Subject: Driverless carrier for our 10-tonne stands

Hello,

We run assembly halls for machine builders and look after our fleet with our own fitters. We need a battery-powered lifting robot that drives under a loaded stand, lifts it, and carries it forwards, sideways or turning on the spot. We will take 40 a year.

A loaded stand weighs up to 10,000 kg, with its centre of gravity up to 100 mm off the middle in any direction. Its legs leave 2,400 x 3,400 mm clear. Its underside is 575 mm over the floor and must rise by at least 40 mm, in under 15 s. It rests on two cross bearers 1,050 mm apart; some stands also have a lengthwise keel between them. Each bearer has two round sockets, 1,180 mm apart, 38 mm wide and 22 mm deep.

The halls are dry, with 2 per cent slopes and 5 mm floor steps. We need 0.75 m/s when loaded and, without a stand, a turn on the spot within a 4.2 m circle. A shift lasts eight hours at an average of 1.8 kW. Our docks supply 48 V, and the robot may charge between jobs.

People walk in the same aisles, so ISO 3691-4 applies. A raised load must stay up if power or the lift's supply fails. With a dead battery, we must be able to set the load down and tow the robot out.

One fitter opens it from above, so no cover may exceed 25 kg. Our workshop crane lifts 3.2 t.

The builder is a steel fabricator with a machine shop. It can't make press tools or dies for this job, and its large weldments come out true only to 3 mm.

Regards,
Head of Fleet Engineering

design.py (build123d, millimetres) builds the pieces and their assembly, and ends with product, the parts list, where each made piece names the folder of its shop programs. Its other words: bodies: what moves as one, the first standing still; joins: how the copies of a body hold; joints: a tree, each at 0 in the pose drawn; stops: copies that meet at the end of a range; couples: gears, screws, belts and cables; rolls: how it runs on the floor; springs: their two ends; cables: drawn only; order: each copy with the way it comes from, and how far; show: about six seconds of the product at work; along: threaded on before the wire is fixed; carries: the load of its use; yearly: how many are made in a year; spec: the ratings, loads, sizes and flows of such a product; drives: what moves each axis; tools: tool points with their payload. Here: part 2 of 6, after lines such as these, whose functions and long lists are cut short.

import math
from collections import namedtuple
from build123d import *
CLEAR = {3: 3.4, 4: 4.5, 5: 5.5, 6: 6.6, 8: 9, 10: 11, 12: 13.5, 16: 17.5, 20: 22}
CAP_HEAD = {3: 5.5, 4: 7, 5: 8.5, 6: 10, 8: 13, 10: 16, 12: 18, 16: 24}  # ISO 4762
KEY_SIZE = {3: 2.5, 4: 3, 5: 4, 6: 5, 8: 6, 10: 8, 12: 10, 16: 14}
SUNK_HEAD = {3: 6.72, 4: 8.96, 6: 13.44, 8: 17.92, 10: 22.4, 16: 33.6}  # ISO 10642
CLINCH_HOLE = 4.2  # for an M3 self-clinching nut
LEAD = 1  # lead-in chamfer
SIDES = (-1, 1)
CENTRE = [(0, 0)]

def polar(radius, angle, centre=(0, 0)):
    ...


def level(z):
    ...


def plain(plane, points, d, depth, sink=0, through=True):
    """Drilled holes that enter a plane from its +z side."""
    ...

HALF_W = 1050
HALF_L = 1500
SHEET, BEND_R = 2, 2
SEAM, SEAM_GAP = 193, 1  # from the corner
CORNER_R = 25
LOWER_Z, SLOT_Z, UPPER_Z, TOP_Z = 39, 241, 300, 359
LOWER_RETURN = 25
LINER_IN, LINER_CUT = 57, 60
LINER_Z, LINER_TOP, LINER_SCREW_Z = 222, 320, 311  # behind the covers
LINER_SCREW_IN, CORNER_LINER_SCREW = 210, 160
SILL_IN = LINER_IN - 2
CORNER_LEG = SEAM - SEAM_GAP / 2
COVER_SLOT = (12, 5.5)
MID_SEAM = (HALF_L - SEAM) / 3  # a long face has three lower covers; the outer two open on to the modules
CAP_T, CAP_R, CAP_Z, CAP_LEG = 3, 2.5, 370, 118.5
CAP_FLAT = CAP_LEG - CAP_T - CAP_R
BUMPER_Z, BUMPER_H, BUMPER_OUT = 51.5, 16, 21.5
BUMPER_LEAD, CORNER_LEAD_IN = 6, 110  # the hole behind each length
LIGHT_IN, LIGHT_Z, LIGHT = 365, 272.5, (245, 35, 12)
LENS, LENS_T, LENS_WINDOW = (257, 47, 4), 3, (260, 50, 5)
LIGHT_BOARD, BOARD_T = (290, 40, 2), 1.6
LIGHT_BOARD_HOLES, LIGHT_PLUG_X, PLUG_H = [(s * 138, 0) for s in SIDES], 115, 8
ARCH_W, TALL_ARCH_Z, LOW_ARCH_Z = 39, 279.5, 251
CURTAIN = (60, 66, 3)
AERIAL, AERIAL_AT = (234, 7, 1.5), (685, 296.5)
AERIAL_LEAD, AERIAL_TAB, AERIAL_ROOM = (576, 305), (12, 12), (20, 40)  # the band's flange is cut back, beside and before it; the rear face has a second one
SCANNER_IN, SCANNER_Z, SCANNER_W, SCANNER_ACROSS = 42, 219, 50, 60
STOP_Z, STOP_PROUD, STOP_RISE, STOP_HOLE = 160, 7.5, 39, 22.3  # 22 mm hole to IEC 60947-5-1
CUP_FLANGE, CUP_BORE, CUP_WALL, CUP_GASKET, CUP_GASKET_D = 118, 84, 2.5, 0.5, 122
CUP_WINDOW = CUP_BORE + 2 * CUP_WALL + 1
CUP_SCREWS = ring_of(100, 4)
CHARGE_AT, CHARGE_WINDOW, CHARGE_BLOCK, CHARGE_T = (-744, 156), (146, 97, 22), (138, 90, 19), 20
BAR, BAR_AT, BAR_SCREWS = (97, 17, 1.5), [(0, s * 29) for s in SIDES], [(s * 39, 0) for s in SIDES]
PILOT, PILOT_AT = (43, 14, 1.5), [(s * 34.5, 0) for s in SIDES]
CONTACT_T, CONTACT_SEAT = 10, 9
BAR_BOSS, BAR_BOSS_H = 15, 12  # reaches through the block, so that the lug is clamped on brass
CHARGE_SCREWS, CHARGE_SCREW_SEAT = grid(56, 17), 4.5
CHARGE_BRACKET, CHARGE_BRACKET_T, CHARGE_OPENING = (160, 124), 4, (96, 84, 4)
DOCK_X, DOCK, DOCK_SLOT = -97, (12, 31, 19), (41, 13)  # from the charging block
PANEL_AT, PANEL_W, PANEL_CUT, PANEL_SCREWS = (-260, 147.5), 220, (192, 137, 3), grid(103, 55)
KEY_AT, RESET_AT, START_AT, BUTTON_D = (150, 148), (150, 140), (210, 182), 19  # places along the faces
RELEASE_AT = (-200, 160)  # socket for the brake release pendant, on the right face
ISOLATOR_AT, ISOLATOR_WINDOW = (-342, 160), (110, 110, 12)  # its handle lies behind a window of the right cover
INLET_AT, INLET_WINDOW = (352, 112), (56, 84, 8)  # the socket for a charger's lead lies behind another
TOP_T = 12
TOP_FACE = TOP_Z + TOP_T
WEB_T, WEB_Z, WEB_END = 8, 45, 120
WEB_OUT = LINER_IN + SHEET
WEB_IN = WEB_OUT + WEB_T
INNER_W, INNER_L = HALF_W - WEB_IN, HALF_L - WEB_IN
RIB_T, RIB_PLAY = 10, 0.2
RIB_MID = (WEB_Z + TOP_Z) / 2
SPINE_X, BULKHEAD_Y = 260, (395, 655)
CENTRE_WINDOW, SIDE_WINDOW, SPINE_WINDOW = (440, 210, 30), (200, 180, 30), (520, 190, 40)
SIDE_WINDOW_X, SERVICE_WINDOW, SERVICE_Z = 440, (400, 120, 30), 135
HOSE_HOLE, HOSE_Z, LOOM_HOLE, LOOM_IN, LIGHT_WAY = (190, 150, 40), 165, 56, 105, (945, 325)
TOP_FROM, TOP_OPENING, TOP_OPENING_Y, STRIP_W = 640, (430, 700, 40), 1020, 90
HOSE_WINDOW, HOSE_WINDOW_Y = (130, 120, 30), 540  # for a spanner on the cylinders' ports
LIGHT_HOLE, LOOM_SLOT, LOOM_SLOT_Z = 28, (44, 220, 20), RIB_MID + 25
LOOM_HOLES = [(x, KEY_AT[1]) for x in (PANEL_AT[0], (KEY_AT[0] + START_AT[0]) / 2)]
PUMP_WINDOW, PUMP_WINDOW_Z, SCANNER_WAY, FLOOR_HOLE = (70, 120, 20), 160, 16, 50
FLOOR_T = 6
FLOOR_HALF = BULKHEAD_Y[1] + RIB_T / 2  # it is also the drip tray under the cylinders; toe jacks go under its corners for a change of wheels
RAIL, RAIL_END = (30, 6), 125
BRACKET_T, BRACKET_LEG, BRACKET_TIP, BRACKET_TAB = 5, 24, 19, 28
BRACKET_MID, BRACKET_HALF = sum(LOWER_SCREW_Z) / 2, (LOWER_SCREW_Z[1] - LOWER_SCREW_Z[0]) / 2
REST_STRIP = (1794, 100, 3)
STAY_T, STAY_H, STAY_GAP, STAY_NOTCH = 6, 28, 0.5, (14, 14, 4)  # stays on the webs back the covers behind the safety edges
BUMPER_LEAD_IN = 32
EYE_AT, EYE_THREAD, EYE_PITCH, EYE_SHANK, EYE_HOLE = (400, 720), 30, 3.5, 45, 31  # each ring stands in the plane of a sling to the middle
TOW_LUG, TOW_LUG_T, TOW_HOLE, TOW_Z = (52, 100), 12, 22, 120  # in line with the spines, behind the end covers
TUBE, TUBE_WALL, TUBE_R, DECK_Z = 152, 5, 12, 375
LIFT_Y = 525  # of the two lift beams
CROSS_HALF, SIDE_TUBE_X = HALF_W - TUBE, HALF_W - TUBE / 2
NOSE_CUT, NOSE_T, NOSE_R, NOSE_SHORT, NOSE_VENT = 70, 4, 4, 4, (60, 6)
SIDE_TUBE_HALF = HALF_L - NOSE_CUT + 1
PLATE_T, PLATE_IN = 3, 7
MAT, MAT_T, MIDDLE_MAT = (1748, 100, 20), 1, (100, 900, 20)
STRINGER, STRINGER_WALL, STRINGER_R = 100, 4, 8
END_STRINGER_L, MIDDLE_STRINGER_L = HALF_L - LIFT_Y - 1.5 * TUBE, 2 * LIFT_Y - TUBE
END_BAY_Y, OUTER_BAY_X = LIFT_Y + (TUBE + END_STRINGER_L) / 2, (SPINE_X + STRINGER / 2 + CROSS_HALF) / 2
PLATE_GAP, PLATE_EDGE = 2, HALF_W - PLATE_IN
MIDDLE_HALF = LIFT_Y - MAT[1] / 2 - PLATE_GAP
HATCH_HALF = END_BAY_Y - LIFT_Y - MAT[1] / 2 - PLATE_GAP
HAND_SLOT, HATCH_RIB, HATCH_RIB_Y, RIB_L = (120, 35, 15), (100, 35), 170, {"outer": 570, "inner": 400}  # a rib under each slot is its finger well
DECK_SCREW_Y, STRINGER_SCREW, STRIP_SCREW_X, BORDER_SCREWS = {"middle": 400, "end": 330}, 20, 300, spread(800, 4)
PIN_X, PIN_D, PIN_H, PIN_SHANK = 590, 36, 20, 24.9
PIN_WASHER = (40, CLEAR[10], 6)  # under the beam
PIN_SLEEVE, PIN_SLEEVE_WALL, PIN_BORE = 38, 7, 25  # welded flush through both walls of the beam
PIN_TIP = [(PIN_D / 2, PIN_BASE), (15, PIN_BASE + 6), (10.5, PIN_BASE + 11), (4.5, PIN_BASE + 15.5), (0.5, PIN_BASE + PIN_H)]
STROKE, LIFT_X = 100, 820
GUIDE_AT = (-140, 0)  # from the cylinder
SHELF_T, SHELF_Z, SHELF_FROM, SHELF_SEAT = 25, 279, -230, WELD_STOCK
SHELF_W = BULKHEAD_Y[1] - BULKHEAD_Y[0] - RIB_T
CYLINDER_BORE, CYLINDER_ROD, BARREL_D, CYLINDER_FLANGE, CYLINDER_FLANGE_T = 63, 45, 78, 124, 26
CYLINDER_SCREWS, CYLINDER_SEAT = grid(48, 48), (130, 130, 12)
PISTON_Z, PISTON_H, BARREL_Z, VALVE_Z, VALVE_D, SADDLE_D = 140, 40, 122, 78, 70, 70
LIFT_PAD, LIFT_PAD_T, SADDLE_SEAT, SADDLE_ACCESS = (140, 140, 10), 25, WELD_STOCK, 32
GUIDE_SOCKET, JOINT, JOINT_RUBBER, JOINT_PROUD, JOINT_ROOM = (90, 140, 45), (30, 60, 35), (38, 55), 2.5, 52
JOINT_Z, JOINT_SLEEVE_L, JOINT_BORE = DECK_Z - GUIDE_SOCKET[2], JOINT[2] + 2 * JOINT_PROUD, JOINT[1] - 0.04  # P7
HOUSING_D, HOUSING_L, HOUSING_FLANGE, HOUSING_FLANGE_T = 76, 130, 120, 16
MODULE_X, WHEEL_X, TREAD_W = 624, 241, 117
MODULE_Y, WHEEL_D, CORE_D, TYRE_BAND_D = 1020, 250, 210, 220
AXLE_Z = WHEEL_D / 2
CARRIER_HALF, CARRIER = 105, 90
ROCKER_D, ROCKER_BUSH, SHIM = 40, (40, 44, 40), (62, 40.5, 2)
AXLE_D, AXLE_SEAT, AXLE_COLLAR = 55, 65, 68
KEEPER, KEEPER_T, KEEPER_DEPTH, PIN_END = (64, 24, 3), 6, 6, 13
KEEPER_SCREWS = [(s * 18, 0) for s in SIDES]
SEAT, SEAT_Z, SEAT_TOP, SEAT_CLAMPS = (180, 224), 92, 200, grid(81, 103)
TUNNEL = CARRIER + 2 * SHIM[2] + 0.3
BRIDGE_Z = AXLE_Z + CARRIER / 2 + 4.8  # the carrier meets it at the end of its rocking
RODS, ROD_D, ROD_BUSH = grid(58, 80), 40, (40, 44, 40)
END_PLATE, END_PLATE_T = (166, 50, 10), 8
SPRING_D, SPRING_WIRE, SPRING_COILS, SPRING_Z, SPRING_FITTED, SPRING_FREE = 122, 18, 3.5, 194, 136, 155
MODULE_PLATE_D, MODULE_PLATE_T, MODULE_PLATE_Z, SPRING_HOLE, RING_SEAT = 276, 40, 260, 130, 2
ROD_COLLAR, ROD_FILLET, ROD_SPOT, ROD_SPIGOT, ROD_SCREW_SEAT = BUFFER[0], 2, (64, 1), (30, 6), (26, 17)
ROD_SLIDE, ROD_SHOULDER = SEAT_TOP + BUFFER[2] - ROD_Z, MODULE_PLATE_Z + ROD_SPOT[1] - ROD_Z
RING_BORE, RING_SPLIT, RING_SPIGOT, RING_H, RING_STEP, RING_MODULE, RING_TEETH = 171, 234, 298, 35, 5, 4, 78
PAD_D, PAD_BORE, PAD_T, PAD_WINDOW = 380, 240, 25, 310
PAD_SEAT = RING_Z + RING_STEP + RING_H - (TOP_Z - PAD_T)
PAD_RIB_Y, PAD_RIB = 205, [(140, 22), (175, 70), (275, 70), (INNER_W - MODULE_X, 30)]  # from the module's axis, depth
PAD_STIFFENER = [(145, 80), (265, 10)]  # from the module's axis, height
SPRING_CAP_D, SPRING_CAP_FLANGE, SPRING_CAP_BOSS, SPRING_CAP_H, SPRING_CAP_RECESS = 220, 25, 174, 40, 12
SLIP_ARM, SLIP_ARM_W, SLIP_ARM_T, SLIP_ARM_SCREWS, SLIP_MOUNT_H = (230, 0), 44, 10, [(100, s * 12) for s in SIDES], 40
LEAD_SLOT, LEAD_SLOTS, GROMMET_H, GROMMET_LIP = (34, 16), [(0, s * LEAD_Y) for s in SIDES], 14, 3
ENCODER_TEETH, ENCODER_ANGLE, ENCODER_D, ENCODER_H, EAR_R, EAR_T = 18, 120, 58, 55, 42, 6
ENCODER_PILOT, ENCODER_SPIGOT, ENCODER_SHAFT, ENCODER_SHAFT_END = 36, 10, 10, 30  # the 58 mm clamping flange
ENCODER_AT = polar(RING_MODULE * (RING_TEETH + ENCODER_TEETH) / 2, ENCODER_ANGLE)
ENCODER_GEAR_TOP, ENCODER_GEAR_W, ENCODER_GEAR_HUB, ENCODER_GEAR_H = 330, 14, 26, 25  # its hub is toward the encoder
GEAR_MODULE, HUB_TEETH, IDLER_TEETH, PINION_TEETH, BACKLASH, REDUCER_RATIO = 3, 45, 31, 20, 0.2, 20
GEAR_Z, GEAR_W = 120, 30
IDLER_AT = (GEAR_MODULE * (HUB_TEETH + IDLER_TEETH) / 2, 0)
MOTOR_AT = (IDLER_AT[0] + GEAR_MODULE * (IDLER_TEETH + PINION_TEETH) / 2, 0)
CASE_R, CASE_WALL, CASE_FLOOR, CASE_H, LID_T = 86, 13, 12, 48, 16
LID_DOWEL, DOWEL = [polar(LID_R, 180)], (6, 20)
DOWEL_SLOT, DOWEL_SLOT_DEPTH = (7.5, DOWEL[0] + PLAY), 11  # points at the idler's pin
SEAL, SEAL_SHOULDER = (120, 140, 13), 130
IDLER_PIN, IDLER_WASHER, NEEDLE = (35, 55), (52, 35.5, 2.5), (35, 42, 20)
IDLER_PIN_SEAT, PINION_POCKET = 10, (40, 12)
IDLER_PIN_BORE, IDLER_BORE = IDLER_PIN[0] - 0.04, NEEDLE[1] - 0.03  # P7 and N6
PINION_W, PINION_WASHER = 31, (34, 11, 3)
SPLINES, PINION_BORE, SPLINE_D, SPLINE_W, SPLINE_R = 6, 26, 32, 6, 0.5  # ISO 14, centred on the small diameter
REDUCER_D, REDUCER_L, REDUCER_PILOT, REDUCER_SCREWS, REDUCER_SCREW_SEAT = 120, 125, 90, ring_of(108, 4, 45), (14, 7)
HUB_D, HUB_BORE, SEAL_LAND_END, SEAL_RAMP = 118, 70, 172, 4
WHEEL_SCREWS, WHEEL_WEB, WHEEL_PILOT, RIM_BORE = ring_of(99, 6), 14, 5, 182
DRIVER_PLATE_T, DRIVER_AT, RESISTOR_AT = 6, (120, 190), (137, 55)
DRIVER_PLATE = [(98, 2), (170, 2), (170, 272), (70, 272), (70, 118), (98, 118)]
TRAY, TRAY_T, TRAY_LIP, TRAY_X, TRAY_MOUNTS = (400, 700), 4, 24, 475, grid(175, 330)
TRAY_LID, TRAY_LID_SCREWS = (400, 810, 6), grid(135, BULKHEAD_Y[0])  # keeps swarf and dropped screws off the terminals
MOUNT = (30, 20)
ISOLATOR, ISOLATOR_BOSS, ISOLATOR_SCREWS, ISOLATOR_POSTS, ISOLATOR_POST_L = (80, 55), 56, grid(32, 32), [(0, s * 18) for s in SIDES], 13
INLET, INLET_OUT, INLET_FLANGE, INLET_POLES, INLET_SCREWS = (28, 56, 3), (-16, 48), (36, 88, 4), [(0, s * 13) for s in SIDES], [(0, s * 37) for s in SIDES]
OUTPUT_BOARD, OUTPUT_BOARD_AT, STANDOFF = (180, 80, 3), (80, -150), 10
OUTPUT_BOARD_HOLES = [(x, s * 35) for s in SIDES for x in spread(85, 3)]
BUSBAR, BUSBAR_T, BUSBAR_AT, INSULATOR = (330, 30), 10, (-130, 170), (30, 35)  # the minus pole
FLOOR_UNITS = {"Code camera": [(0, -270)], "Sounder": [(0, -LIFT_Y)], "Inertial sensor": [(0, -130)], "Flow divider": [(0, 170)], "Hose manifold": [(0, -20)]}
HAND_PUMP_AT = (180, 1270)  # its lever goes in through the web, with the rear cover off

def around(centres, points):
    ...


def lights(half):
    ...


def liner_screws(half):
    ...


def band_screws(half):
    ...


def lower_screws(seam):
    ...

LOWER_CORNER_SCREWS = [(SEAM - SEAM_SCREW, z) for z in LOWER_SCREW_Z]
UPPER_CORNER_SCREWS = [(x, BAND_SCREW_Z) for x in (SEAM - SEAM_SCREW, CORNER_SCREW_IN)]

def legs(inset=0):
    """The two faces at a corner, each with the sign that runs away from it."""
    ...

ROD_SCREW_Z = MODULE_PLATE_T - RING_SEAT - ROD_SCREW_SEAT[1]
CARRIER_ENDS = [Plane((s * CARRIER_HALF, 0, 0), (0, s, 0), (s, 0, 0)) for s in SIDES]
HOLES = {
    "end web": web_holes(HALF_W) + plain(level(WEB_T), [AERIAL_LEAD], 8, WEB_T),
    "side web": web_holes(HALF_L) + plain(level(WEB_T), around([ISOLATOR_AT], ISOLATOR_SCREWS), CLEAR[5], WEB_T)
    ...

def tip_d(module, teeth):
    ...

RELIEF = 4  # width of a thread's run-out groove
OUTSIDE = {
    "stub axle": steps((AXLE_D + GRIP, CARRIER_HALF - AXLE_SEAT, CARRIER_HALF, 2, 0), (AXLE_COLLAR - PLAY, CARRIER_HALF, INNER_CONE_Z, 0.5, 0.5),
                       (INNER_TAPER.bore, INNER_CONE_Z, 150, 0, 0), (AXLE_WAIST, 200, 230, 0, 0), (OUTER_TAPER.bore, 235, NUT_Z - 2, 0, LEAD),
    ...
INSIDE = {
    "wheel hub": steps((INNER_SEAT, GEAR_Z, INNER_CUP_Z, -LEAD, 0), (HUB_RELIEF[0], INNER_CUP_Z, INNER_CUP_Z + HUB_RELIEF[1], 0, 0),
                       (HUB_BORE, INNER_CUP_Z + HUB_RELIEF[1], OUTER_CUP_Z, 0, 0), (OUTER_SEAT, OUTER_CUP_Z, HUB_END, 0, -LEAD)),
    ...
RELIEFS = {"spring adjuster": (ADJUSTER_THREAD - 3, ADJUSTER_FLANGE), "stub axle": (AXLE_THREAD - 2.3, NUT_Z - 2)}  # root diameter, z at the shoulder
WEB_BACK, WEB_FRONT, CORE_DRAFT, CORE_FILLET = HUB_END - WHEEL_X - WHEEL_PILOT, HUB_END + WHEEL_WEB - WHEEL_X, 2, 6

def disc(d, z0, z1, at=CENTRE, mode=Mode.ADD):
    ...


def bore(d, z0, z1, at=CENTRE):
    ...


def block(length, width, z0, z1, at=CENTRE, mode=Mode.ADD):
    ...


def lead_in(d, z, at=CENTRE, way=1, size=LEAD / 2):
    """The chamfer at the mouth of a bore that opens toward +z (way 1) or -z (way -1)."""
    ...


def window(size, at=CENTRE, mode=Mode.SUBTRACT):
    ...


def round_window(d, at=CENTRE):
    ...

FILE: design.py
def drill(holes):
    for kind in dict.fromkeys(h[2:] for h in holes):
        d, depth, tap, thread, sink, through = kind
        with Locations(*[Plane(h.at, z_dir=h.out) for h in holes if h[2:] == kind]):
            if sink:
                CounterSinkHole(d / 2, sink / 2, depth, counter_sink_angle=90)
            elif not (tap and through):
                Hole(d / 2, depth)
            if tap:
                Hole(tap / 2, thread)
            elif not through:
                with Locations((0, 0, -depth)):
                    Cone(0, d / 2, 0.3 * d, align=(Align.CENTER, Align.CENTER, Align.MAX), mode=Mode.SUBTRACT)


def folded(plane, points, thickness, radius):
    """The section of a bent sheet, from its middle line and inside radius."""
    with BuildSketch(plane) as section:
        with BuildLine():
            FilletPolyline(*points, radius=radius + thickness / 2)
        trace(line_width=thickness)
    return section.sketch


def half_section(outside, inside=None):
    with BuildSketch(Plane.XZ) as section:
        Polygon(*outside, *(inside or [(0, outside[0][1]), (0, outside[-1][1])])[::-1], align=None)
    return section.sketch


def turned(name):
    return half_section(OUTSIDE[name], INSIDE.get(name))


def relief(name):
    root, z = RELIEFS[name]
    return half_section([(root / 2 + 2, z), (root / 2 + 2, z + RELIEF)], [(root / 2, z), (root / 2, z + RELIEF)])


def gear_outline(module, teeth, z=0):
    """Involute teeth of 20 degrees, the first on +x."""
    angle = math.radians(20)
    pitch = module * teeth / 2
    base, tip, root = pitch * math.cos(angle), pitch + module, pitch - 1.25 * module
    foot, toe = root + 0.5 * module, math.degrees(0.33 * module / root)  # the root's fillet, up the flank and along the root
    start = max(base, foot)

    def half(r):
        a = math.acos(min(base / r, 1))
        return math.degrees((math.pi * module / 2 - BACKLASH / 2) / (2 * pitch) + math.tan(angle) - angle - math.tan(a) + a)

    radii = [start + (tip - start) * f for f in (0, 0.12, 0.35, 0.65, 1)]
    with BuildSketch(level(z)) as outline:
        with BuildLine():
            edges = []
            for k in range(teeth):
                a, step = 360 * k / teeth, 360 / teeth
                for s in SIDES:
                    edges.append(Edge.make_spline([Vector(polar(r, a + s * half(r))) for r in radii]))
                    if start > foot:
                        edges.append(Edge.make_line(polar(foot, a + s * half(start)), polar(start, a + s * half(start))))
                    edges.append(Edge.make_three_point_arc(*[polar(root + up * (foot - root), a + s * (half(start) + out * toe)) for up, out in ((1, 0), (0.3, 0.33), (0, 1))]))
                edges.append(Edge.make_three_point_arc(*[polar(tip, a + s * half(tip)) for s in (-1, 0, 1)]))
                edges.append(Edge.make_three_point_arc(*[polar(root, a + t) for t in (half(start) + toe, step / 2, step - half(start) - toe)]))
            add(edges)
        make_face()
    return outline.sketch


def flat(size, thickness, holes=(), d=0):
    """A rounded rectangle of sheet, with round holes."""
    with BuildPart() as plate:
        with BuildSketch():
            RectangleRounded(*size)
            if holes:
                round_window(d, holes)
        extrude(amount=thickness)
    return plate.part


def washer(od, bore_d, thickness):
    with BuildPart() as ring:
        with BuildSketch():
            Circle(od / 2)
            round_window(bore_d)
        extrude(amount=thickness)
    return ring.part


# ---------------------------------------------------------------- chassis, welded from S355 plate
def web(half, name):
    with BuildPart() as plate:
        with BuildSketch():
            with Locations((0, RIB_MID)):
                Rectangle(2 * (half - WEB_END), TOP_Z - WEB_Z)
            window(LENS_WINDOW, lights(half))
            round_window(CUP_BORE, [(0, STOP_Z)])
            if half == HALF_L:
                window(SERVICE_WINDOW, [(s * MODULE_Y, SERVICE_Z) for s in SIDES])
                window(HOSE_WINDOW, [(s * HOSE_WINDOW_Y, SERVICE_Z) for s in SIDES])
                round_window(LOOM_HOLE, LOOM_HOLES)
                round_window(ISOLATOR_BOSS + 2, [ISOLATOR_AT])
                window((INLET[0] + 2, INLET[1] + 2, INLET[2] + 1), [INLET_AT])
            else:
                window((CHARGE_BRACKET[0] + 80, 80, 20), [(CHARGE_AT[0] + 4, CHARGE_AT[1])])
                window(PUMP_WINDOW, [(-HAND_PUMP_AT[0], PUMP_WINDOW_Z)])
        extrude(amount=WEB_T)
        drill(HOLES[name])
    return plate.part


def make_end_web():
    return web(HALF_W, "end web")


def make_side_web():
    return web(HALF_L, "side web")


def make_spine():
    with BuildPart() as plate:
        with BuildSketch():
            with Locations((0, RIB_MID)):
                Rectangle(2 * INNER_L, TOP_Z - WEB_Z)
            with Locations(*[(s * y, TOP_Z) for y in BULKHEAD_Y for s in SIDES]):  # halving joints
                Rectangle(RIB_T + RIB_PLAY, TOP_Z - WEB_Z, mode=Mode.SUBTRACT)
            window(SPINE_WINDOW, [(0, RIB_MID)])
            window(HOSE_HOLE, [(s * LIFT_Y, HOSE_Z) for s in SIDES])
            window(LOOM_SLOT, [(s * (HALF_L - LOOM_IN), LOOM_SLOT_Z) for s in SIDES])
        extrude(amount=RIB_T)
    return plate.part


def make_bulkhead():
    with BuildPart() as plate:
        with BuildSketch():
            with Locations((0, RIB_MID)):
                Rectangle(2 * INNER_W, TOP_Z - WEB_Z)
            with Locations(*[(s * SPINE_X, WEB_Z) for s in SIDES]):  # halving joints
                Rectangle(RIB_T + RIB_PLAY, TOP_Z - WEB_Z, mode=Mode.SUBTRACT)
            window(CENTRE_WINDOW, [(0, RIB_MID)])
            window(SIDE_WINDOW, [(s * SIDE_WINDOW_X, RIB_MID) for s in SIDES])
            round_window(LIGHT_HOLE, [(s * LIGHT_WAY[0], LIGHT_WAY[1]) for s in SIDES])
        extrude(amount=RIB_T)
        drill(HOLES["bulkhead"])
    return plate.part


def make_top_plate():
    with BuildPart() as plate:
        with BuildSketch():
            with Locations((0, (TOP_FROM + HALF_L) / 2)):
                Rectangle(2 * HALF_W, HALF_L - TOP_FROM)
            with Locations(*[(s * HALF_W, HALF_L) for s in SIDES]):
                Rectangle(2 * CAP_LEG, 2 * CAP_LEG, mode=Mode.SUBTRACT)
            round_window(PAD_WINDOW, [(s * MODULE_X, MODULE_Y) for s in SIDES])
            round_window(EYE_HOLE, [(s * EYE_AT[0], EYE_AT[1]) for s in SIDES])
            window(TOP_OPENING, [(0, TOP_OPENING_Y)])
        extrude(amount=TOP_T)
        drill(HOLES["top plate"])
    return plate.part


def make_top_strip():
    with BuildPart() as plate:
        block(STRIP_W, 2 * TOP_FROM, 0, TOP_T)
    return plate.part


def make_middle_floor():
    with BuildPart() as plate:
        block(2 * (HALF_W - WEB_OUT), 2 * FLOOR_HALF, 0, FLOOR_T)
        bore(FLOOR_HOLE, 0, FLOOR_T, FLOOR_UNITS["Code camera"] + FLOOR_UNITS["Sounder"])
        drill(HOLES["middle floor"])
    return plate.part


def bay_floor(side, name):
    with BuildPart() as plate:
        block(2 * SPINE_X + RIB_T, HALF_L - WEB_OUT - FLOOR_HALF, 0, FLOOR_T, [(0, side * (HALF_L - WEB_OUT + FLOOR_HALF) / 2)])
        drill(HOLES[name])
    return plate.part


def make_front_floor():
    return bay_floor(-1, "front floor")


def make_rear_floor():
    return bay_floor(1, "rear floor")


def make_module_pad():
    with BuildPart() as pad:
        disc(PAD_D, 0, PAD_T)
        bore(PAD_BORE, 0, PAD_T)
        bore(RING_SPIGOT, 0, PAD_SEAT)  # register for the slewing ring
        lead_in(RING_SPIGOT, 0, way=-1)
        drill(HOLES["pad clamps"] + HOLES["module pad"])
    return pad.part


def rib(edge, radius):
    """A plate that stands on its straight side; edge: the right half of the other side, from the middle outward."""
    half = [*edge, (edge[-1][0], 0)]
    with BuildPart() as plate:
        with BuildSketch():
            Polygon(*half[::-1], *[(-x, y) for x, y in half], align=None)
            fillet([v for v in vertices() if abs(v.X) < edge[-1][0] - 1], radius)
        extrude(amount=RIB_T / 2, both=True)
    return plate.part


def make_pad_rib():
    return rib(PAD_RIB, 30)


def make_pad_stiffener():
    return rib(PAD_STIFFENER, 30)


def make_lift_shelf():
    with BuildPart() as shelf:
        block(INNER_W - LIFT_X - SHELF_FROM, SHELF_W, 0, SHELF_T, [((INNER_W - LIFT_X + SHELF_FROM) / 2, 0)])
        with BuildSketch(level(SHELF_T)):  # milled seats for the two flanges
            RectangleRounded(*CYLINDER_SEAT)
            with Locations(GUIDE_AT):
                Circle(HOUSING_FLANGE / 2 + 3)
        extrude(amount=-SHELF_SEAT, mode=Mode.SUBTRACT)
        for d, at in ((BARREL_D, CENTRE), (HOUSING_D, [GUIDE_AT])):
            bore(d, 0, SHELF_T, at)
            lead_in(d, SHELF_T - SHELF_SEAT, at)
        drill(HOLES["shelf clamps"] + HOLES["lift shelf"])
    return shelf.part


def make_corner_shelf():
    half = [(-WEB_END - 30, -WEB_IN), (-WEB_END, -WEB_IN), (-WEB_END, -WEB_OUT), (-73, -12), (-30, -12)]
    with BuildPart() as shelf:
        with BuildSketch():
            Polygon(*half[::-1], *[(y, x) for x, y in half], align=None)
            round_window(SCANNER_WAY, [(-SCANNER_IN, -SCANNER_IN)])  # the scanner's two leads
        extrude(amount=WEB_T)
        drill(HOLES["corner shelf"])
    return shelf.part


def rail(half, name):
    with BuildPart() as bar:
        Box(2 * (half - RAIL_END), *RAIL)
        drill(HOLES[name])
    return bar.part


def make_end_rail():
    return rail(HALF_W, "end rail")


def make_side_rail():
    return rail(HALF_L, "side rail")


def make_cover_bracket():
    face, leg = -SHEET - BRACKET_T / 2, BRACKET_LEG - BRACKET_T / 2
    with BuildPart() as bracket:
        extrude(folded(Plane.XZ, [(-BRACKET_TIP, face), (leg, face), (leg, -WEB_OUT)], BRACKET_T, BRACKET_T), BRACKET_HALF + BRACKET_TAB / 2, both=True)
        block(4 * BRACKET_LEG, 2 * BRACKET_HALF - BRACKET_TAB, -40, 0, mode=Mode.SUBTRACT)  # way for the looms
        drill(HOLES["cover bracket"])
    return bracket.part


def make_charge_bracket():
    t = CHARGE_BRACKET_T
    face, leg = -CHARGE_T - t / 2, (CHARGE_BRACKET[1] - t) / 2
    with BuildPart() as bracket:
        extrude(folded(Plane.YZ, [(-leg, -WEB_OUT), (-leg, face), (leg, face), (leg, -WEB_OUT)], t, t), CHARGE_BRACKET[0] / 2, both=True)
        block(40, 62, -CHARGE_T - t, -CHARGE_T, [(DOCK_X + 10, 0)])  # ear for the docking link
        with BuildSketch(level(-CHARGE_T)):
            RectangleRounded(*CHARGE_OPENING)
            with Locations((DOCK_X, 0)):
                Circle(5)
        extrude(amount=-t, mode=Mode.SUBTRACT)
        drill(HOLES["charge bracket"])
    return bracket.part


def make_tow_lug():
    reach, height = TOW_LUG
    with BuildPart() as lug:
        with BuildSketch():
            Rectangle(reach, height, align=(Align.MIN, Align.CENTER))
            fillet(vertices().group_by(Axis.X)[-1], 30)
            round_window(TOW_HOLE, [(reach / 2, 0)])
        extrude(amount=TOW_LUG_T)
    return lug.part


def make_bumper_stay():
    """x points out from the web, y up from its lower edge."""
    with BuildPart() as stay:
        with BuildSketch():
            Rectangle(LINER_IN - STAY_GAP, STAY_H, align=Align.MIN)
            fillet(vertices().group_by(Axis.X)[-1], BEND_R)
            window((STAY_NOTCH[0], 2 * STAY_NOTCH[1], STAY_NOTCH[2]), [(WEB_OUT - BUMPER_LEAD_IN, 0)])  # way for the edges' leads
        extrude(amount=STAY_T / 2, both=True)
    return stay.part


def make_rest_strip():
    return flat(REST_STRIP, DECK_Z - TOP_FACE)


# ---------------------------------------------------------------- deck
def square_tube(size, wall, radius, length, holes=()):
    with BuildPart() as tube:
        with BuildSketch(Plane.YZ):
            RectangleRounded(size, size, radius)
            RectangleRounded(size - 2 * wall, size - 2 * wall, radius - wall, mode=Mode.SUBTRACT)
        extrude(amount=length / 2, both=True)
        drill(holes)
    return tube.part


def make_side_tube():
    return square_tube(TUBE, TUBE_WALL, TUBE_R, 2 * SIDE_TUBE_HALF, HOLES["side tube"])


def make_end_tube():
    return square_tube(TUBE, TUBE_WALL, TUBE_R, 2 * CROSS_HALF, HOLES["end tube"])


def make_lift_beam():
    return square_tube(TUBE, TUBE_WALL, TUBE_R, 2 * CROSS_HALF, HOLES["lift beam"])


def make_end_stringer():
    return square_tube(STRINGER, STRINGER_WALL, STRINGER_R, END_STRINGER_L, HOLES["end stringer"])


def make_middle_stringer():
    return square_tube(STRINGER, STRINGER_WALL, STRINGER_R, MIDDLE_STRINGER_L, HOLES["middle stringer"])


def make_centre_beam():
    return square_tube(TUBE, TUBE_WALL, TUBE_R, MIDDLE_STRINGER_L, HOLES["centre beam"])


def make_pin_sleeve():
    with BuildPart() as sleeve:
        with BuildSketch(Plane.YZ):
            Circle(PIN_SLEEVE / 2)
        extrude(amount=TUBE / 2, both=True)
        drill(HOLES["pin sleeve"])
    return sleeve.part


def make_deck_nose():
    """Closes a side tube's end and cuts its corner back; x and y point out from the corner."""
    shift, skew = NOSE_T / 2 * math.tan(math.radians(22.5)), NOSE_T / 2 * math.sqrt(0.5)
    edge = (-NOSE_SHORT, NOSE_SHORT - NOSE_CUT)
    with BuildPart() as nose:
        extrude(folded(Plane.XY, [(-TUBE, -NOSE_T / 2), (-NOSE_CUT - shift, -NOSE_T / 2), (edge[0] - skew, edge[1] - skew)], NOSE_T, NOSE_R), TUBE / 2, both=True)
        across = nose.edges().filter_by(GeomType.LINE).filter_by(lambda e: abs(e.length - NOSE_T) < 0.01).group_by(Axis.X)
        fillet(across[0] + across[-1], TUBE_R)
        with Locations(Pos(*edge) * Rot(0, 0, -45)):
            Box(2 * NOSE_VENT[1], 4 * NOSE_T, NOSE_VENT[0], mode=Mode.SUBTRACT)  # vents the tube
    return nose.part


def make_nose_plate():
    back, slant = SIDE_TUBE_HALF - HALF_L, -NOSE_CUT - NOSE_T * math.sqrt(2)
    with BuildPart() as plate:
        with BuildSketch():
            Polygon((TUBE_R - TUBE, back), (-TUBE_R - 1, back), (-TUBE_R - 1, slant + TUBE_R + 1), (slant + NOSE_T, -NOSE_T), (TUBE_R - TUBE, -NOSE_T), align=None)
            fillet([v for v in vertices() if abs(v.X - slant - NOSE_T) < 0.01], NOSE_R)
        extrude(amount=TUBE_WALL / 2, both=True)
    return plate.part


def make_lift_pad():
    with BuildPart() as pad:
        add(flat(LIFT_PAD, LIFT_PAD_T))
        bore(SADDLE_D + 2, 0, SADDLE_SEAT)
        drill(HOLES["lift pad"])
    return pad.part


def make_guide_socket():
    length, width, height = GUIDE_SOCKET
    with BuildPart() as socket:
        block(length, width, 0, height)
        bore(JOINT_BORE, 0, JOINT[2])
        bore(JOINT_ROOM, 0, height)
        lead_in(JOINT_BORE, 0, way=-1, size=LEAD)
    return socket.part


def deck_plate(name, x0, x1, half, slot_x=None):
    with BuildPart() as plate:
        with BuildSketch():
            window((x1 - x0, 2 * half, PLATE_T), [((x0 + x1) / 2, 0)], Mode.ADD)
            if slot_x is not None:
                window(HAND_SLOT, [(slot_x, s * HATCH_RIB_Y) for s in SIDES])
        extrude(amount=PLATE_T)
        drill(HOLES[name])
    return plate.part


INNER_EDGES, OUTER_EDGES = [s * (SPINE_X - PLATE_GAP / 2) for s in SIDES], (SPINE_X + PLATE_GAP / 2, PLATE_EDGE)


def make_middle_deck_plate():
    return deck_plate("middle deck plate", *INNER_EDGES, MIDDLE_HALF)


def make_side_hatch():
    return deck_plate("side hatch", *OUTER_EDGES, MIDDLE_HALF, OUTER_BAY_X)


def make_corner_hatch():
    return deck_plate("corner hatch", *OUTER_EDGES, HATCH_HALF, OUTER_BAY_X)


def make_end_hatch():
    return deck_plate("end hatch", *INNER_EDGES, HATCH_HALF, 0)


def hatch_rib(length):
    """A channel that is welded under a hatch by its two edges."""
    side, floor = (HATCH_RIB[0] - SHEET) / 2, SHEET / 2 - HATCH_RIB[1]
    with BuildPart() as rib:
        extrude(folded(Plane.YZ, [(-side, 0), (-side, floor), (side, floor), (side, 0)], SHEET, BEND_R), length / 2, both=True)
    return rib.part


def make_hatch_rib():
    return hatch_rib(RIB_L["outer"])


def make_end_hatch_rib():
    return hatch_rib(RIB_L["inner"])


def make_load_strip():
    with BuildPart() as strip:
        add(deck_plate("load strip", -PLATE_EDGE, PLATE_EDGE, MAT[1] / 2))
        bore(PIN_D + 2, 0, PLATE_T, [(s * PIN_X, 0) for s in SIDES])
    return strip.part


def make_end_deck_plate():
    y, cut = HALF_L - PLATE_IN, NOSE_CUT - 4
    outline = [(PLATE_EDGE, END_BAY_Y + HATCH_HALF + PLATE_GAP), (PLATE_EDGE, y - cut), (PLATE_EDGE - cut, y)]
    with BuildPart() as plate:
        with BuildSketch():
            Polygon(*outline, *[(-x, y) for x, y in outline[::-1]], align=None)
        extrude(amount=PLATE_T)
        drill(HOLES["end deck plate"])
    return plate.part


def make_deck_mat():
    with BuildPart() as mat:
        add(flat(MAT, MAT_T))
        for d, x in ((PIN_D + 2, PIN_X), (SUNK_HEAD[4] + 2, STRIP_SCREW_X)):
            bore(d, 0, MAT_T, [(s * x, 0) for s in SIDES])
    return mat.part


def make_middle_mat():
    return flat(MIDDLE_MAT, MAT_T)


def make_locating_pin():
    with BuildPart() as pin:
        with BuildSketch(Plane.XZ):
            with BuildLine():
                Polyline(*PIN_TIP[-2:], (0, PIN_TIP[-1][1]), (0, 1 - TUBE), *OUTSIDE["locating pin"][:-4])
                ThreePointArc(PIN_TIP[0], PIN_TIP[2], PIN_TIP[3])
            make_face()
        revolve(axis=Axis.Z)
        drill(HOLES["locating pin"])
    return pin.part


def make_pin_washer():
    return washer(*PIN_WASHER)


def revolved(name):
    with BuildPart() as piece:
        revolve(turned(name), Axis.Z)
        if name in RELIEFS:
            revolve(relief(name), Axis.Z, mode=Mode.SUBTRACT)
        drill(HOLES.get(name, ()))
    return piece.part


def make_guide_rod():
    return revolved("guide rod")


def make_guide_housing():
    return revolved("guide housing")


# ---------------------------------------------------------------- drive module
def make_carrier():
    with BuildPart() as carrier:
        Box(2 * CARRIER_HALF, CARRIER, CARRIER)
        with Locations(Plane.XZ):
            bore(ROCKER_BUSH[1], -CARRIER / 2, CARRIER / 2)
            for s in SIDES:
                lead_in(ROCKER_BUSH[1], s * CARRIER / 2, way=s)
        with Locations(*CARRIER_ENDS):
            bore(AXLE_D, -AXLE_SEAT - 3, 0)
            lead_in(AXLE_D, 0, size=LEAD)
        drill(HOLES["carrier"])
    return carrier.part


def make_guide_seat():
    """Its origin lies on the rocker's axis."""
    low, top = SEAT_Z - AXLE_Z, SEAT_TOP - AXLE_Z
    with BuildPart() as seat:
        block(*SEAT, low, top)
        block(SEAT[0], TUNNEL, low, BRIDGE_Z - AXLE_Z, mode=Mode.SUBTRACT)
        bore(ROD_BUSH[1], low, top, RODS)
        lead_in(ROD_BUSH[1], top, RODS)
        lead_in(ROD_BUSH[1], low, RODS, -1)
        bore(SPRING_D + 2, SPRING_Z - AXLE_Z, top)
        with Locations(Plane.XZ):
            bore(ROCKER_D, -SEAT[1] / 2, SEAT[1] / 2)
            for s in SIDES:
                lead_in(ROCKER_D, s * SEAT[1] / 2, way=s)
        drill(HOLES["seat clamps"] + HOLES["guide seat"])
    return seat.part


def make_rocker_pin():
    with BuildPart() as pin:
        revolve(turned("rocker pin"), Axis.Z)
        block(ROCKER_D, 2 * KEEPER_DEPTH, SEAT[1], SEAT[1] + KEEPER_T + 0.2, [(0, ROCKER_D / 2)], Mode.SUBTRACT)  # slot for the keeper
    return pin.part


def make_keeper_plate():
    return flat(KEEPER, KEEPER_T, KEEPER_SCREWS, CLEAR[8])


def make_rocker_shim():
    return washer(*SHIM)


def make_module_rod():
    with BuildPart() as rod:
        revolve(turned("module rod"), Axis.Z)
        fillet(rod.edges().filter_by(GeomType.CIRCLE).filter_by_position(Axis.Z, ROD_SLIDE, ROD_SLIDE).sort_by(SortBy.RADIUS)[0], ROD_FILLET)
        drill(HOLES["module rod"])
    return rod.part


def make_end_plate():
    with BuildPart() as plate:
        with BuildSketch():
            RectangleRounded(*END_PLATE)
        extrude(amount=END_PLATE_T)
        drill(HOLES["end plate"])
    return plate.part


def make_ride_spring():
    return washer(SPRING_D, SPRING_D - 2 * SPRING_WIRE, SPRING_FITTED)


def lead_slots(z):
    with BuildSketch(level(z)) as outline, Locations(*LEAD_SLOTS):
        SlotOverall(*LEAD_SLOT)
    return outline.sketch

def make_module_plate():
    lean = math.degrees(math.acos((MODULE_PLATE_D / 2 - EAR_R) / math.hypot(*ENCODER_AT)))
    with BuildPart() as plate:
        with BuildSketch():
            Circle(MODULE_PLATE_D / 2)
            with Locations(ENCODER_AT):
                Circle(EAR_R)
            Polygon(*[polar(r, ENCODER_ANGLE + s * lean, c) for r, s, c in ((MODULE_PLATE_D / 2, -1, (0, 0)), (EAR_R, -1, ENCODER_AT), (EAR_R, 1, ENCODER_AT), (MODULE_PLATE_D / 2, 1, (0, 0)))], align=None)
            round_window(SPRING_HOLE)
        extrude(amount=MODULE_PLATE_T)
        bore(RING_SPLIT, MODULE_PLATE_T - RING_SEAT, MODULE_PLATE_T)  # register for the slewing ring
        bore(ROD_SPOT[0], 0, ROD_SPOT[1], RODS)
        bore(ROD_SPIGOT[0], 0, ROD_SPOT[1] + ROD_SPIGOT[1] + 1, RODS)
        lead_in(ROD_SPIGOT[0], ROD_SPOT[1], RODS, -1, LEAD)
        bore(ROD_SCREW_SEAT[0], ROD_SCREW_Z, MODULE_PLATE_T, RODS)
        extrude(lead_slots(0), MODULE_PLATE_T, mode=Mode.SUBTRACT)
        bore(ENCODER_D + 4, 0, MODULE_PLATE_T - EAR_T, [ENCODER_AT])
        bore(ENCODER_PILOT, 0, MODULE_PLATE_T, [ENCODER_AT])
        drill(HOLES["module plate clamps"] + HOLES["module plate"])
    return plate.part


def make_spring_cap():
    with BuildPart() as cap:
        add(revolved("spring cap"))
        extrude(lead_slots(0), SPRING_CAP_H, both=True, mode=Mode.SUBTRACT)
    return cap.part


def make_torque_arm():
    x0, x1 = SLIP_ARM_SCREWS[0][0] - 12, SLIP_ARM[0] + MOUNT[0] / 2
    with BuildPart() as arm:
        with BuildSketch():
            window((x1 - x0, SLIP_ARM_W, 6), [((x0 + x1) / 2, 0)], Mode.ADD)
        extrude(amount=SLIP_ARM_T)
        drill(HOLES["torque arm"])
    return arm.part


def make_spring_adjuster():
    return revolved("spring adjuster")


def gear(name, module, teeth, z0, width):
    with BuildPart() as wheel:
        revolve(turned(name), Axis.Z)
        bore(tip_d(module, teeth) + 2, z0, z0 + width)
        extrude(gear_outline(module, teeth, z0), width, dir=(0, 0, 1))
        revolve(half_section(INSIDE[name]), Axis.Z, mode=Mode.SUBTRACT)
        drill(HOLES.get(name, ()))
    return wheel.part


def make_encoder_pinion():
    return gear("encoder pinion", RING_MODULE, ENCODER_TEETH, 0, ENCODER_GEAR_W)


def make_wheel_hub():
    return gear("wheel hub", GEAR_MODULE, HUB_TEETH, GEAR_Z, GEAR_W)


def make_idler_gear():
    return gear("idler gear", GEAR_MODULE, IDLER_TEETH, 0, GEAR_W)


def spline_outline(d, width, corner, z=0):
    with BuildSketch(level(z)) as outline:
        Circle(PINION_BORE / 2)
        for k in range(SPLINES // 2):
            RectangleRounded(d, width, corner, rotation=360 * k / SPLINES)
    return outline.sketch


def make_pinion():
    with BuildPart() as pinion:
        add(gear("pinion", GEAR_MODULE, PINION_TEETH, 0, PINION_W))
        extrude(spline_outline(SPLINE_D, SPLINE_W, SPLINE_R), PINION_W, dir=(0, 0, 1), mode=Mode.SUBTRACT)
    return pinion.part


def make_idler_pin():
    return revolved("idler pin")


def make_idler_washer():
    return washer(*IDLER_WASHER)


def make_stub_axle():
    return revolved("stub axle")


def case_outline(radius, z):
    with BuildSketch(level(z)) as outline:
        with Locations((MOTOR_AT[0] / 2, 0)):
            SlotCenterToCenter(MOTOR_AT[0], 2 * radius)
    return outline.sketch


def make_gear_case():
    with BuildPart() as case:
        extrude(case_outline(CASE_R, 0), CASE_H)
        extrude(case_outline(CASE_R - CASE_WALL, CASE_FLOOR), CASE_H, mode=Mode.SUBTRACT)
        bore(AXLE_COLLAR, 0, CASE_FLOOR)
        bore(REDUCER_PILOT, 0, CASE_FLOOR, [MOTOR_AT])
        bore(REDUCER_SCREW_SEAT[0], CASE_FLOOR - REDUCER_SCREW_SEAT[1], CASE_FLOOR, around([MOTOR_AT], REDUCER_SCREWS))
        bore(IDLER_PIN_BORE, CASE_FLOOR - IDLER_PIN_SEAT, CASE_FLOOR, [IDLER_AT])
        bore(DOWEL[0], CASE_H - DOWEL[1] / 2 - 2, CASE_H, LID_DOWEL)
        drill(HOLES["gear case"] + HOLES["gear case top"])
    return case.part


def make_gear_cover():
    with BuildPart() as cover:
        extrude(case_outline(CASE_R, 0), LID_T)
        bore(SEAL_SHOULDER, 0, LID_T)
        bore(SEAL[1], LID_T - SEAL[2], LID_T)
        lead_in(SEAL[1], LID_T, size=LEAD)
        bore(IDLER_PIN[0], 0, IDLER_PIN_SEAT, [IDLER_AT])
        lead_in(IDLER_PIN[0], 0, [IDLER_AT], -1)
        bore(PINION_POCKET[0], 0, PINION_POCKET[1], [MOTOR_AT])
        with BuildSketch(), Locations(*LID_DOWEL):
            SlotOverall(*DOWEL_SLOT)
        extrude(amount=DOWEL_SLOT_DEPTH, mode=Mode.SUBTRACT)
        drill(HOLES["gear cover"])
    return cover.part


def core_hollow(mouth=-TREAD_W / 2):
    """The cast hollow of a wheel, with draft and a round root."""
    r = RIM_BORE / 2
    with BuildSketch(Plane.XZ) as section:
        Polygon((0, mouth), (r + (WEB_BACK - mouth) * math.tan(math.radians(CORE_DRAFT)), mouth), (r, WEB_BACK), (0, WEB_BACK), align=None)
        fillet([v for v in vertices() if abs(v.X - r) < 0.01], CORE_FILLET)
    return section.sketch


def make_wheel_core():
    with BuildPart() as core:
        revolve(turned("wheel core"), Axis.Z)
        revolve(core_hollow(), Axis.Z, mode=Mode.SUBTRACT)
        bore(RIM_BORE, WEB_FRONT, TREAD_W / 2)
        bore(HUB_D, WEB_BACK, WEB_BACK + WHEEL_PILOT)  # register on the hub, which the web closes
        drill(HOLES["wheel core"])
    return core.part


def make_driver_plate():
    with BuildPart() as plate:
        with BuildSketch():
            Polygon(*DRIVER_PLATE, align=None)
            fillet(vertices(), 5)
        extrude(amount=DRIVER_PLATE_T)
        drill(HOLES["driver plate"])
    return plate.part


# ---------------------------------------------------------------- covers
def panel_half(half):
    return half - SEAM - SEAM_GAP / 2


def slots(plane, points):
    with BuildSketch(plane) as sketch:
        with Locations(*points):
            SlotOverall(*COVER_SLOT)
    return sketch.sketch


def lower_cover(seam, face):
    low, high, skin = LOWER_Z + SHEET / 2, SLOT_Z - SHEET / 2, -SHEET / 2
    with BuildPart() as cover:
        extrude(folded(Plane.YZ, [(low, -LOWER_RETURN), (low, skin), (high, skin), (high, -SILL_IN)], SHEET, BEND_R), seam - SEAM_GAP / 2, both=True)
        extrude(slots(Plane.XY, lower_screws(seam)), -SHEET, mode=Mode.SUBTRACT)
        bore(BUMPER_LEAD, -SHEET, 0, [(0, BUMPER_Z)])
        if face == "service":
            return cover.part
        with BuildSketch():
            with Locations((0, STOP_Z)):
                Circle(CUP_WINDOW / 2)
            if face == "front":
                window(CHARGE_WINDOW, [CHARGE_AT], Mode.ADD)
                with Locations((CHARGE_AT[0] + DOCK_X, CHARGE_AT[1])):
                    SlotOverall(*DOCK_SLOT, rotation=90)
            if face == "left":
                window(PANEL_CUT, [PANEL_AT], Mode.ADD)
                with Locations(*around([PANEL_AT], PANEL_SCREWS)):
                    Circle(CLEAR[4] / 2)
            if face == "right":
                window(ISOLATOR_WINDOW, [ISOLATOR_AT], Mode.ADD)
                window(INLET_WINDOW, [INLET_AT], Mode.ADD)
            for at in {"left": [KEY_AT], "right": [RESET_AT, START_AT, RELEASE_AT]}.get(face, ()):
                with Locations(at):
                    Circle(BUTTON_D / 2 + 0.15)
        extrude(amount=-SHEET, mode=Mode.SUBTRACT)
        drill(HOLES["lower cover"])
    return cover.part


def make_front_cover():
    return lower_cover(HALF_W - SEAM, "front")


def make_rear_cover():
    return lower_cover(HALF_W - SEAM, "rear")


def make_left_cover():
    return lower_cover(MID_SEAM, "left")


def make_right_cover():
    return lower_cover(MID_SEAM, "right")


def make_service_cover():
    return lower_cover(MID_SEAM, "service")


def band(half):
    low, skin = UPPER_Z + SHEET / 2, -SHEET / 2
    with BuildPart() as cover:
        extrude(folded(Plane.YZ, [(TOP_Z - SEAM_GAP / 2, skin), (low, skin), (low, -SILL_IN)], SHEET, BEND_R), panel_half(half), both=True)
        extrude(slots(Plane.XY, band_screws(half)), -SHEET, mode=Mode.SUBTRACT)
        if half == HALF_W:
            block(AERIAL[0] + 2 * AERIAL_ROOM[0], 2 * SHEET, -SILL_IN, AERIAL_ROOM[1] - SILL_IN, [(AERIAL_AT[0], low)], Mode.SUBTRACT)
    return cover.part


def make_end_band():
    return band(HALF_W)


def make_side_band():
    return band(HALF_L)


def corner_cover(z0, z1, screws):
    skin = -SHEET / 2
    with BuildPart() as cover:
        extrude(folded(level(z0), [(-CORNER_LEG, skin), (skin, skin), (skin, -CORNER_LEG)], SHEET, CORNER_R - SHEET), z1 - z0, dir=(0, 0, 1))
        for plane, s in legs():
            extrude(slots(plane, [(s * x, z) for x, z in screws]), -SHEET, mode=Mode.SUBTRACT)
        if z1 > TOP_Z:  # steps down under the top plate
            block(2 * SEAM, 2 * SEAM, TOP_Z - SEAM_GAP / 2, z1, [(-CAP_FLAT - SEAM, 0), (0, -CAP_FLAT - SEAM)], Mode.SUBTRACT)
    return cover.part


def make_lower_corner():
    with BuildPart() as cover:
        add(corner_cover(LOWER_Z, SLOT_Z, LOWER_CORNER_SCREWS))
        drill(plain(legs()[0][0], [(CORNER_LEAD_IN, BUMPER_Z)], BUMPER_LEAD, SHEET))
    return cover.part


def make_upper_corner():
    return corner_cover(UPPER_Z, CAP_Z, UPPER_CORNER_SCREWS)


def sill(scanner):
    half = [(-CORNER_LEG, -SHEET), (-CORNER_LEG, -SILL_IN), (-LINER_IN - LINER_CUT + 1, -SILL_IN)]
    with BuildPart() as plate:
        with BuildSketch():
            Polygon((-SHEET, -SHEET), *half, *[(y, x) for x, y in half[::-1]], align=None)
            fillet(vertices().sort_by_distance((0, 0, 0))[0], CORNER_R - SHEET)
            if scanner:
                round_window(SCANNER_ACROSS + 4, [(-SCANNER_IN, -SCANNER_IN)])
        extrude(amount=SHEET)
    return plate.part


def make_corner_sill():
    return sill(False)


def make_scanner_sill():
    return sill(True)


def make_corner_cap():
    mid, wall, wide = CAP_Z + CAP_T / 2, CAP_T / 2 - CAP_LEG, CAP_FLAT - 4
    section = [(-wide, mid), (wall, mid), (wall, TOP_Z + 0.2)]
    with BuildPart() as cap:
        with BuildSketch(level(CAP_Z)):
            Rectangle(wide, wide, align=Align.MAX)
            fillet(vertices().sort_by_distance((0, 0, 0))[0], CORNER_R)
        extrude(amount=CAP_T)
        extrude(folded(Plane.XZ, section, CAP_T, CAP_R), wide, dir=(0, -1, 0))
        extrude(folded(Plane.YZ, section, CAP_T, CAP_R), wide, dir=(-1, 0, 0))
        drill(HOLES["corner cap"])
    return cap.part


def liner(half):
    with BuildPart() as strip:
        with BuildSketch():
            with Locations((0, (LINER_Z + LINER_TOP) / 2)):
                Rectangle(2 * panel_half(half), LINER_TOP - LINER_Z)
            window(LIGHT, lights(half))
            with Locations(*liner_screws(half)):
                SlotOverall(*COVER_SLOT, mode=Mode.SUBTRACT)
            if half == HALF_W:
                round_window(6, [AERIAL_LEAD])  # the aerial's lead
        extrude(amount=SHEET)
    return strip.part


def make_end_liner():
    return liner(HALF_W)


def make_side_liner():
    return liner(HALF_L)


def chamfer_face(inset=0):
    """The liner's slanted face at a corner."""
    mid = -LINER_IN - LINER_CUT / 2
    return Plane((mid, mid, 0), (-1, 1, 0), (1, 1, 0)).offset(-inset)


def corner_liner(arch_top):
    near, far = -LINER_IN - SHEET / 2, -LINER_IN - LINER_CUT - SHEET / 2 * math.tan(math.radians(22.5))
    with BuildPart() as strip:
        extrude(folded(level(LINER_Z), [(-CORNER_LEG, near), (far, near), (near, far), (near, -CORNER_LEG)], SHEET, BEND_R), LINER_TOP - LINER_Z, dir=(0, 0, 1))
        with BuildSketch(chamfer_face()):
            with Locations((0, arch_top - 2 * ARCH_W)):
                SlotOverall(4 * ARCH_W, ARCH_W, rotation=90)
        extrude(amount=-SHEET, mode=Mode.SUBTRACT)
        for plane, s in legs(LINER_IN):
            drill(plain(plane, [(s * CORNER_LINER_SCREW, LINER_SCREW_Z)], CLEAR[5], SHEET))
    return strip.part


def make_scanner_liner():
    return corner_liner(TALL_ARCH_Z)


def make_corner_liner():
    return corner_liner(LOW_ARCH_Z)


def make_arch_curtain():
    return flat(CURTAIN, SHEET)


def make_light_lens():
    return flat(LENS, LENS_T)


def make_light_board():
    return flat(LIGHT_BOARD, BOARD_T, LIGHT_BOARD_HOLES, 3.2)


def make_stop_cup():
    return revolved("stop cup")


def make_cup_gasket():
    with BuildPart() as gasket:
        add(washer(CUP_GASKET_D, CUP_WINDOW, CUP_GASKET))
        bore(CLEAR[3], 0, CUP_GASKET, CUP_SCREWS)
    return gasket.part


def contact_seat(size):
    return size[0] + 0.2, size[1] + 0.2, size[2] + 0.1


def make_charge_block():
    with BuildPart() as insulator:
        with BuildSketch():
            RectangleRounded(*CHARGE_BLOCK)
        extrude(amount=-CHARGE_T)
        with BuildSketch():
            window(contact_seat(BAR), BAR_AT, Mode.ADD)
            window(contact_seat(PILOT), PILOT_AT, Mode.ADD)
        extrude(amount=-CONTACT_SEAT, mode=Mode.SUBTRACT)
        bore(8, -CHARGE_SCREW_SEAT, 0, CHARGE_SCREWS)
        drill(HOLES["charge block"])
    return insulator.part


def make_contact_bar():
    with BuildPart() as bar:
        add(flat(BAR, CONTACT_T))
        disc(BAR_BOSS, -BAR_BOSS_H, 0)
        drill(HOLES["contact bar"])
    return bar.part


def make_pilot_pad():
    with BuildPart() as pad:
        add(flat(PILOT, CONTACT_T))
        drill(HOLES["pilot pad"])
    return pad.part


# ---------------------------------------------------------------- trays and boards
def tray(name):
    side, floor = (TRAY[0] - TRAY_T) / 2, TRAY_T / 2
    with BuildPart() as sheet:
        extrude(folded(Plane.XZ, [(-side, TRAY_LIP), (-side, floor), (side, floor), (side, TRAY_LIP)], TRAY_T, TRAY_T), TRAY[1] / 2, both=True)
        bore(CLEAR[6], 0, TRAY_T, TRAY_MOUNTS)
        drill(HOLES[name])
    return sheet.part


def make_control_tray():
    return tray("control tray")


def make_power_tray():
    return tray("power tray")


def make_tray_lid():
    return flat(TRAY_LID, SHEET, TRAY_LID_SCREWS, CLEAR[4])


def make_busbar():
    with BuildPart() as bar:
        Box(*BUSBAR, BUSBAR_T)
        drill(HOLES["busbar"])
    return bar.part


def make_output_board():
    return flat(OUTPUT_BOARD, BOARD_T, OUTPUT_BOARD_HOLES, 3.2)


# ---------------------------------------------------------------- bought: fasteners
def hex_socket(across, top, depth):
    with BuildSketch(level(top - depth)) as socket:
        RegularPolygon(across / 2, 6, major_radius=False)
    return socket.sketch


def screw(size, length, head, key, socket):
    """head: its outline from the shank outward and up, (radius, z)."""
    with BuildPart() as bolt:
        revolve(half_section([(size / 2, -length), *head]), Axis.Z)
        extrude(hex_socket(key, head[-1][1], socket), socket, mode=Mode.SUBTRACT)
    return bolt.part


def make_cap_screw(size, length):
    r = CAP_HEAD[size] / 2
    return screw(size, length, [(size / 2, 0), (r, 0), (r, size)], KEY_SIZE[size], 0.55 * size)


def make_button_screw(size, length):
    r, high = (0.95 if size < 6 else 0.875) * size, 0.55 * size
    return screw(size, length, [(size / 2, 0), (r, 0), (0.85 * r, 0.55 * high), (0.45 * r, high)], 0.6 * size, 0.6 * high)


def make_sunk_screw(size, length):
    return screw(size, length, [(size / 2, (size - SUNK_HEAD[size]) / 2), (SUNK_HEAD[size] / 2, 0)], 0.6 * size, 0.44 * size)


def make_set_screw(size, length):
    return screw(size, length, [(size / 2, 0)], size / 2, size / 2)


def make_hex_nut(size, across, height):
    with BuildPart() as nut:
        extrude(hex_socket(across, height, height), height)
        bore(size, 0, height)
    return nut.part


def make_clinch_nut():
    with BuildPart() as nut:
        disc(6.3, 0, 1.5)
        disc(CLINCH_HOLE, -0.9, 0)
        bore(3, -0.9, 1.5)
    return nut.part


def make_lock_nut(size, od, height):
    with BuildPart() as nut:
        disc(od, 0, height)
        bore(size, 0, height)
        with PolarLocations(od / 2, 4):
            Box(5, 6, 2 * height, mode=Mode.SUBTRACT)
    return nut.part


def make_dowel(d, length):
    with BuildPart() as pin:
        disc(d, 0, length)
        chamfer(pin.edges().filter_by(GeomType.CIRCLE), min(0.1 * d, 1.5))
    return pin.part


def grease_fitting(head):
    """M6 under a 7 mm hexagon; head: its outline over that, (radius, z)."""
    with BuildPart() as fitting:
        revolve(half_section([(2.4, -5.5), (3, -4.9), (3, 3), *head]), Axis.Z)
        with BuildSketch():
            RegularPolygon(3.5, 6, major_radius=False, rotation=30)
        extrude(amount=3)
        bore(2.5, -5.5, 3)
    return fitting.part


def make_grease_nipple():
    with BuildPart() as nipple:
        add(grease_fitting([(2.45, 4.4), (2.45, 5.8), (3.25, 6.8), (3.25, 7.9), (1.6, 10.5)]))
        bore(2, 10, 10.5)
        with Locations((0, 0, 9.6)):
            Sphere(0.9)  # the ball that closes it
    return nipple.part


def make_grease_vent():
    return grease_fitting([(3, 7), (2, 8)])
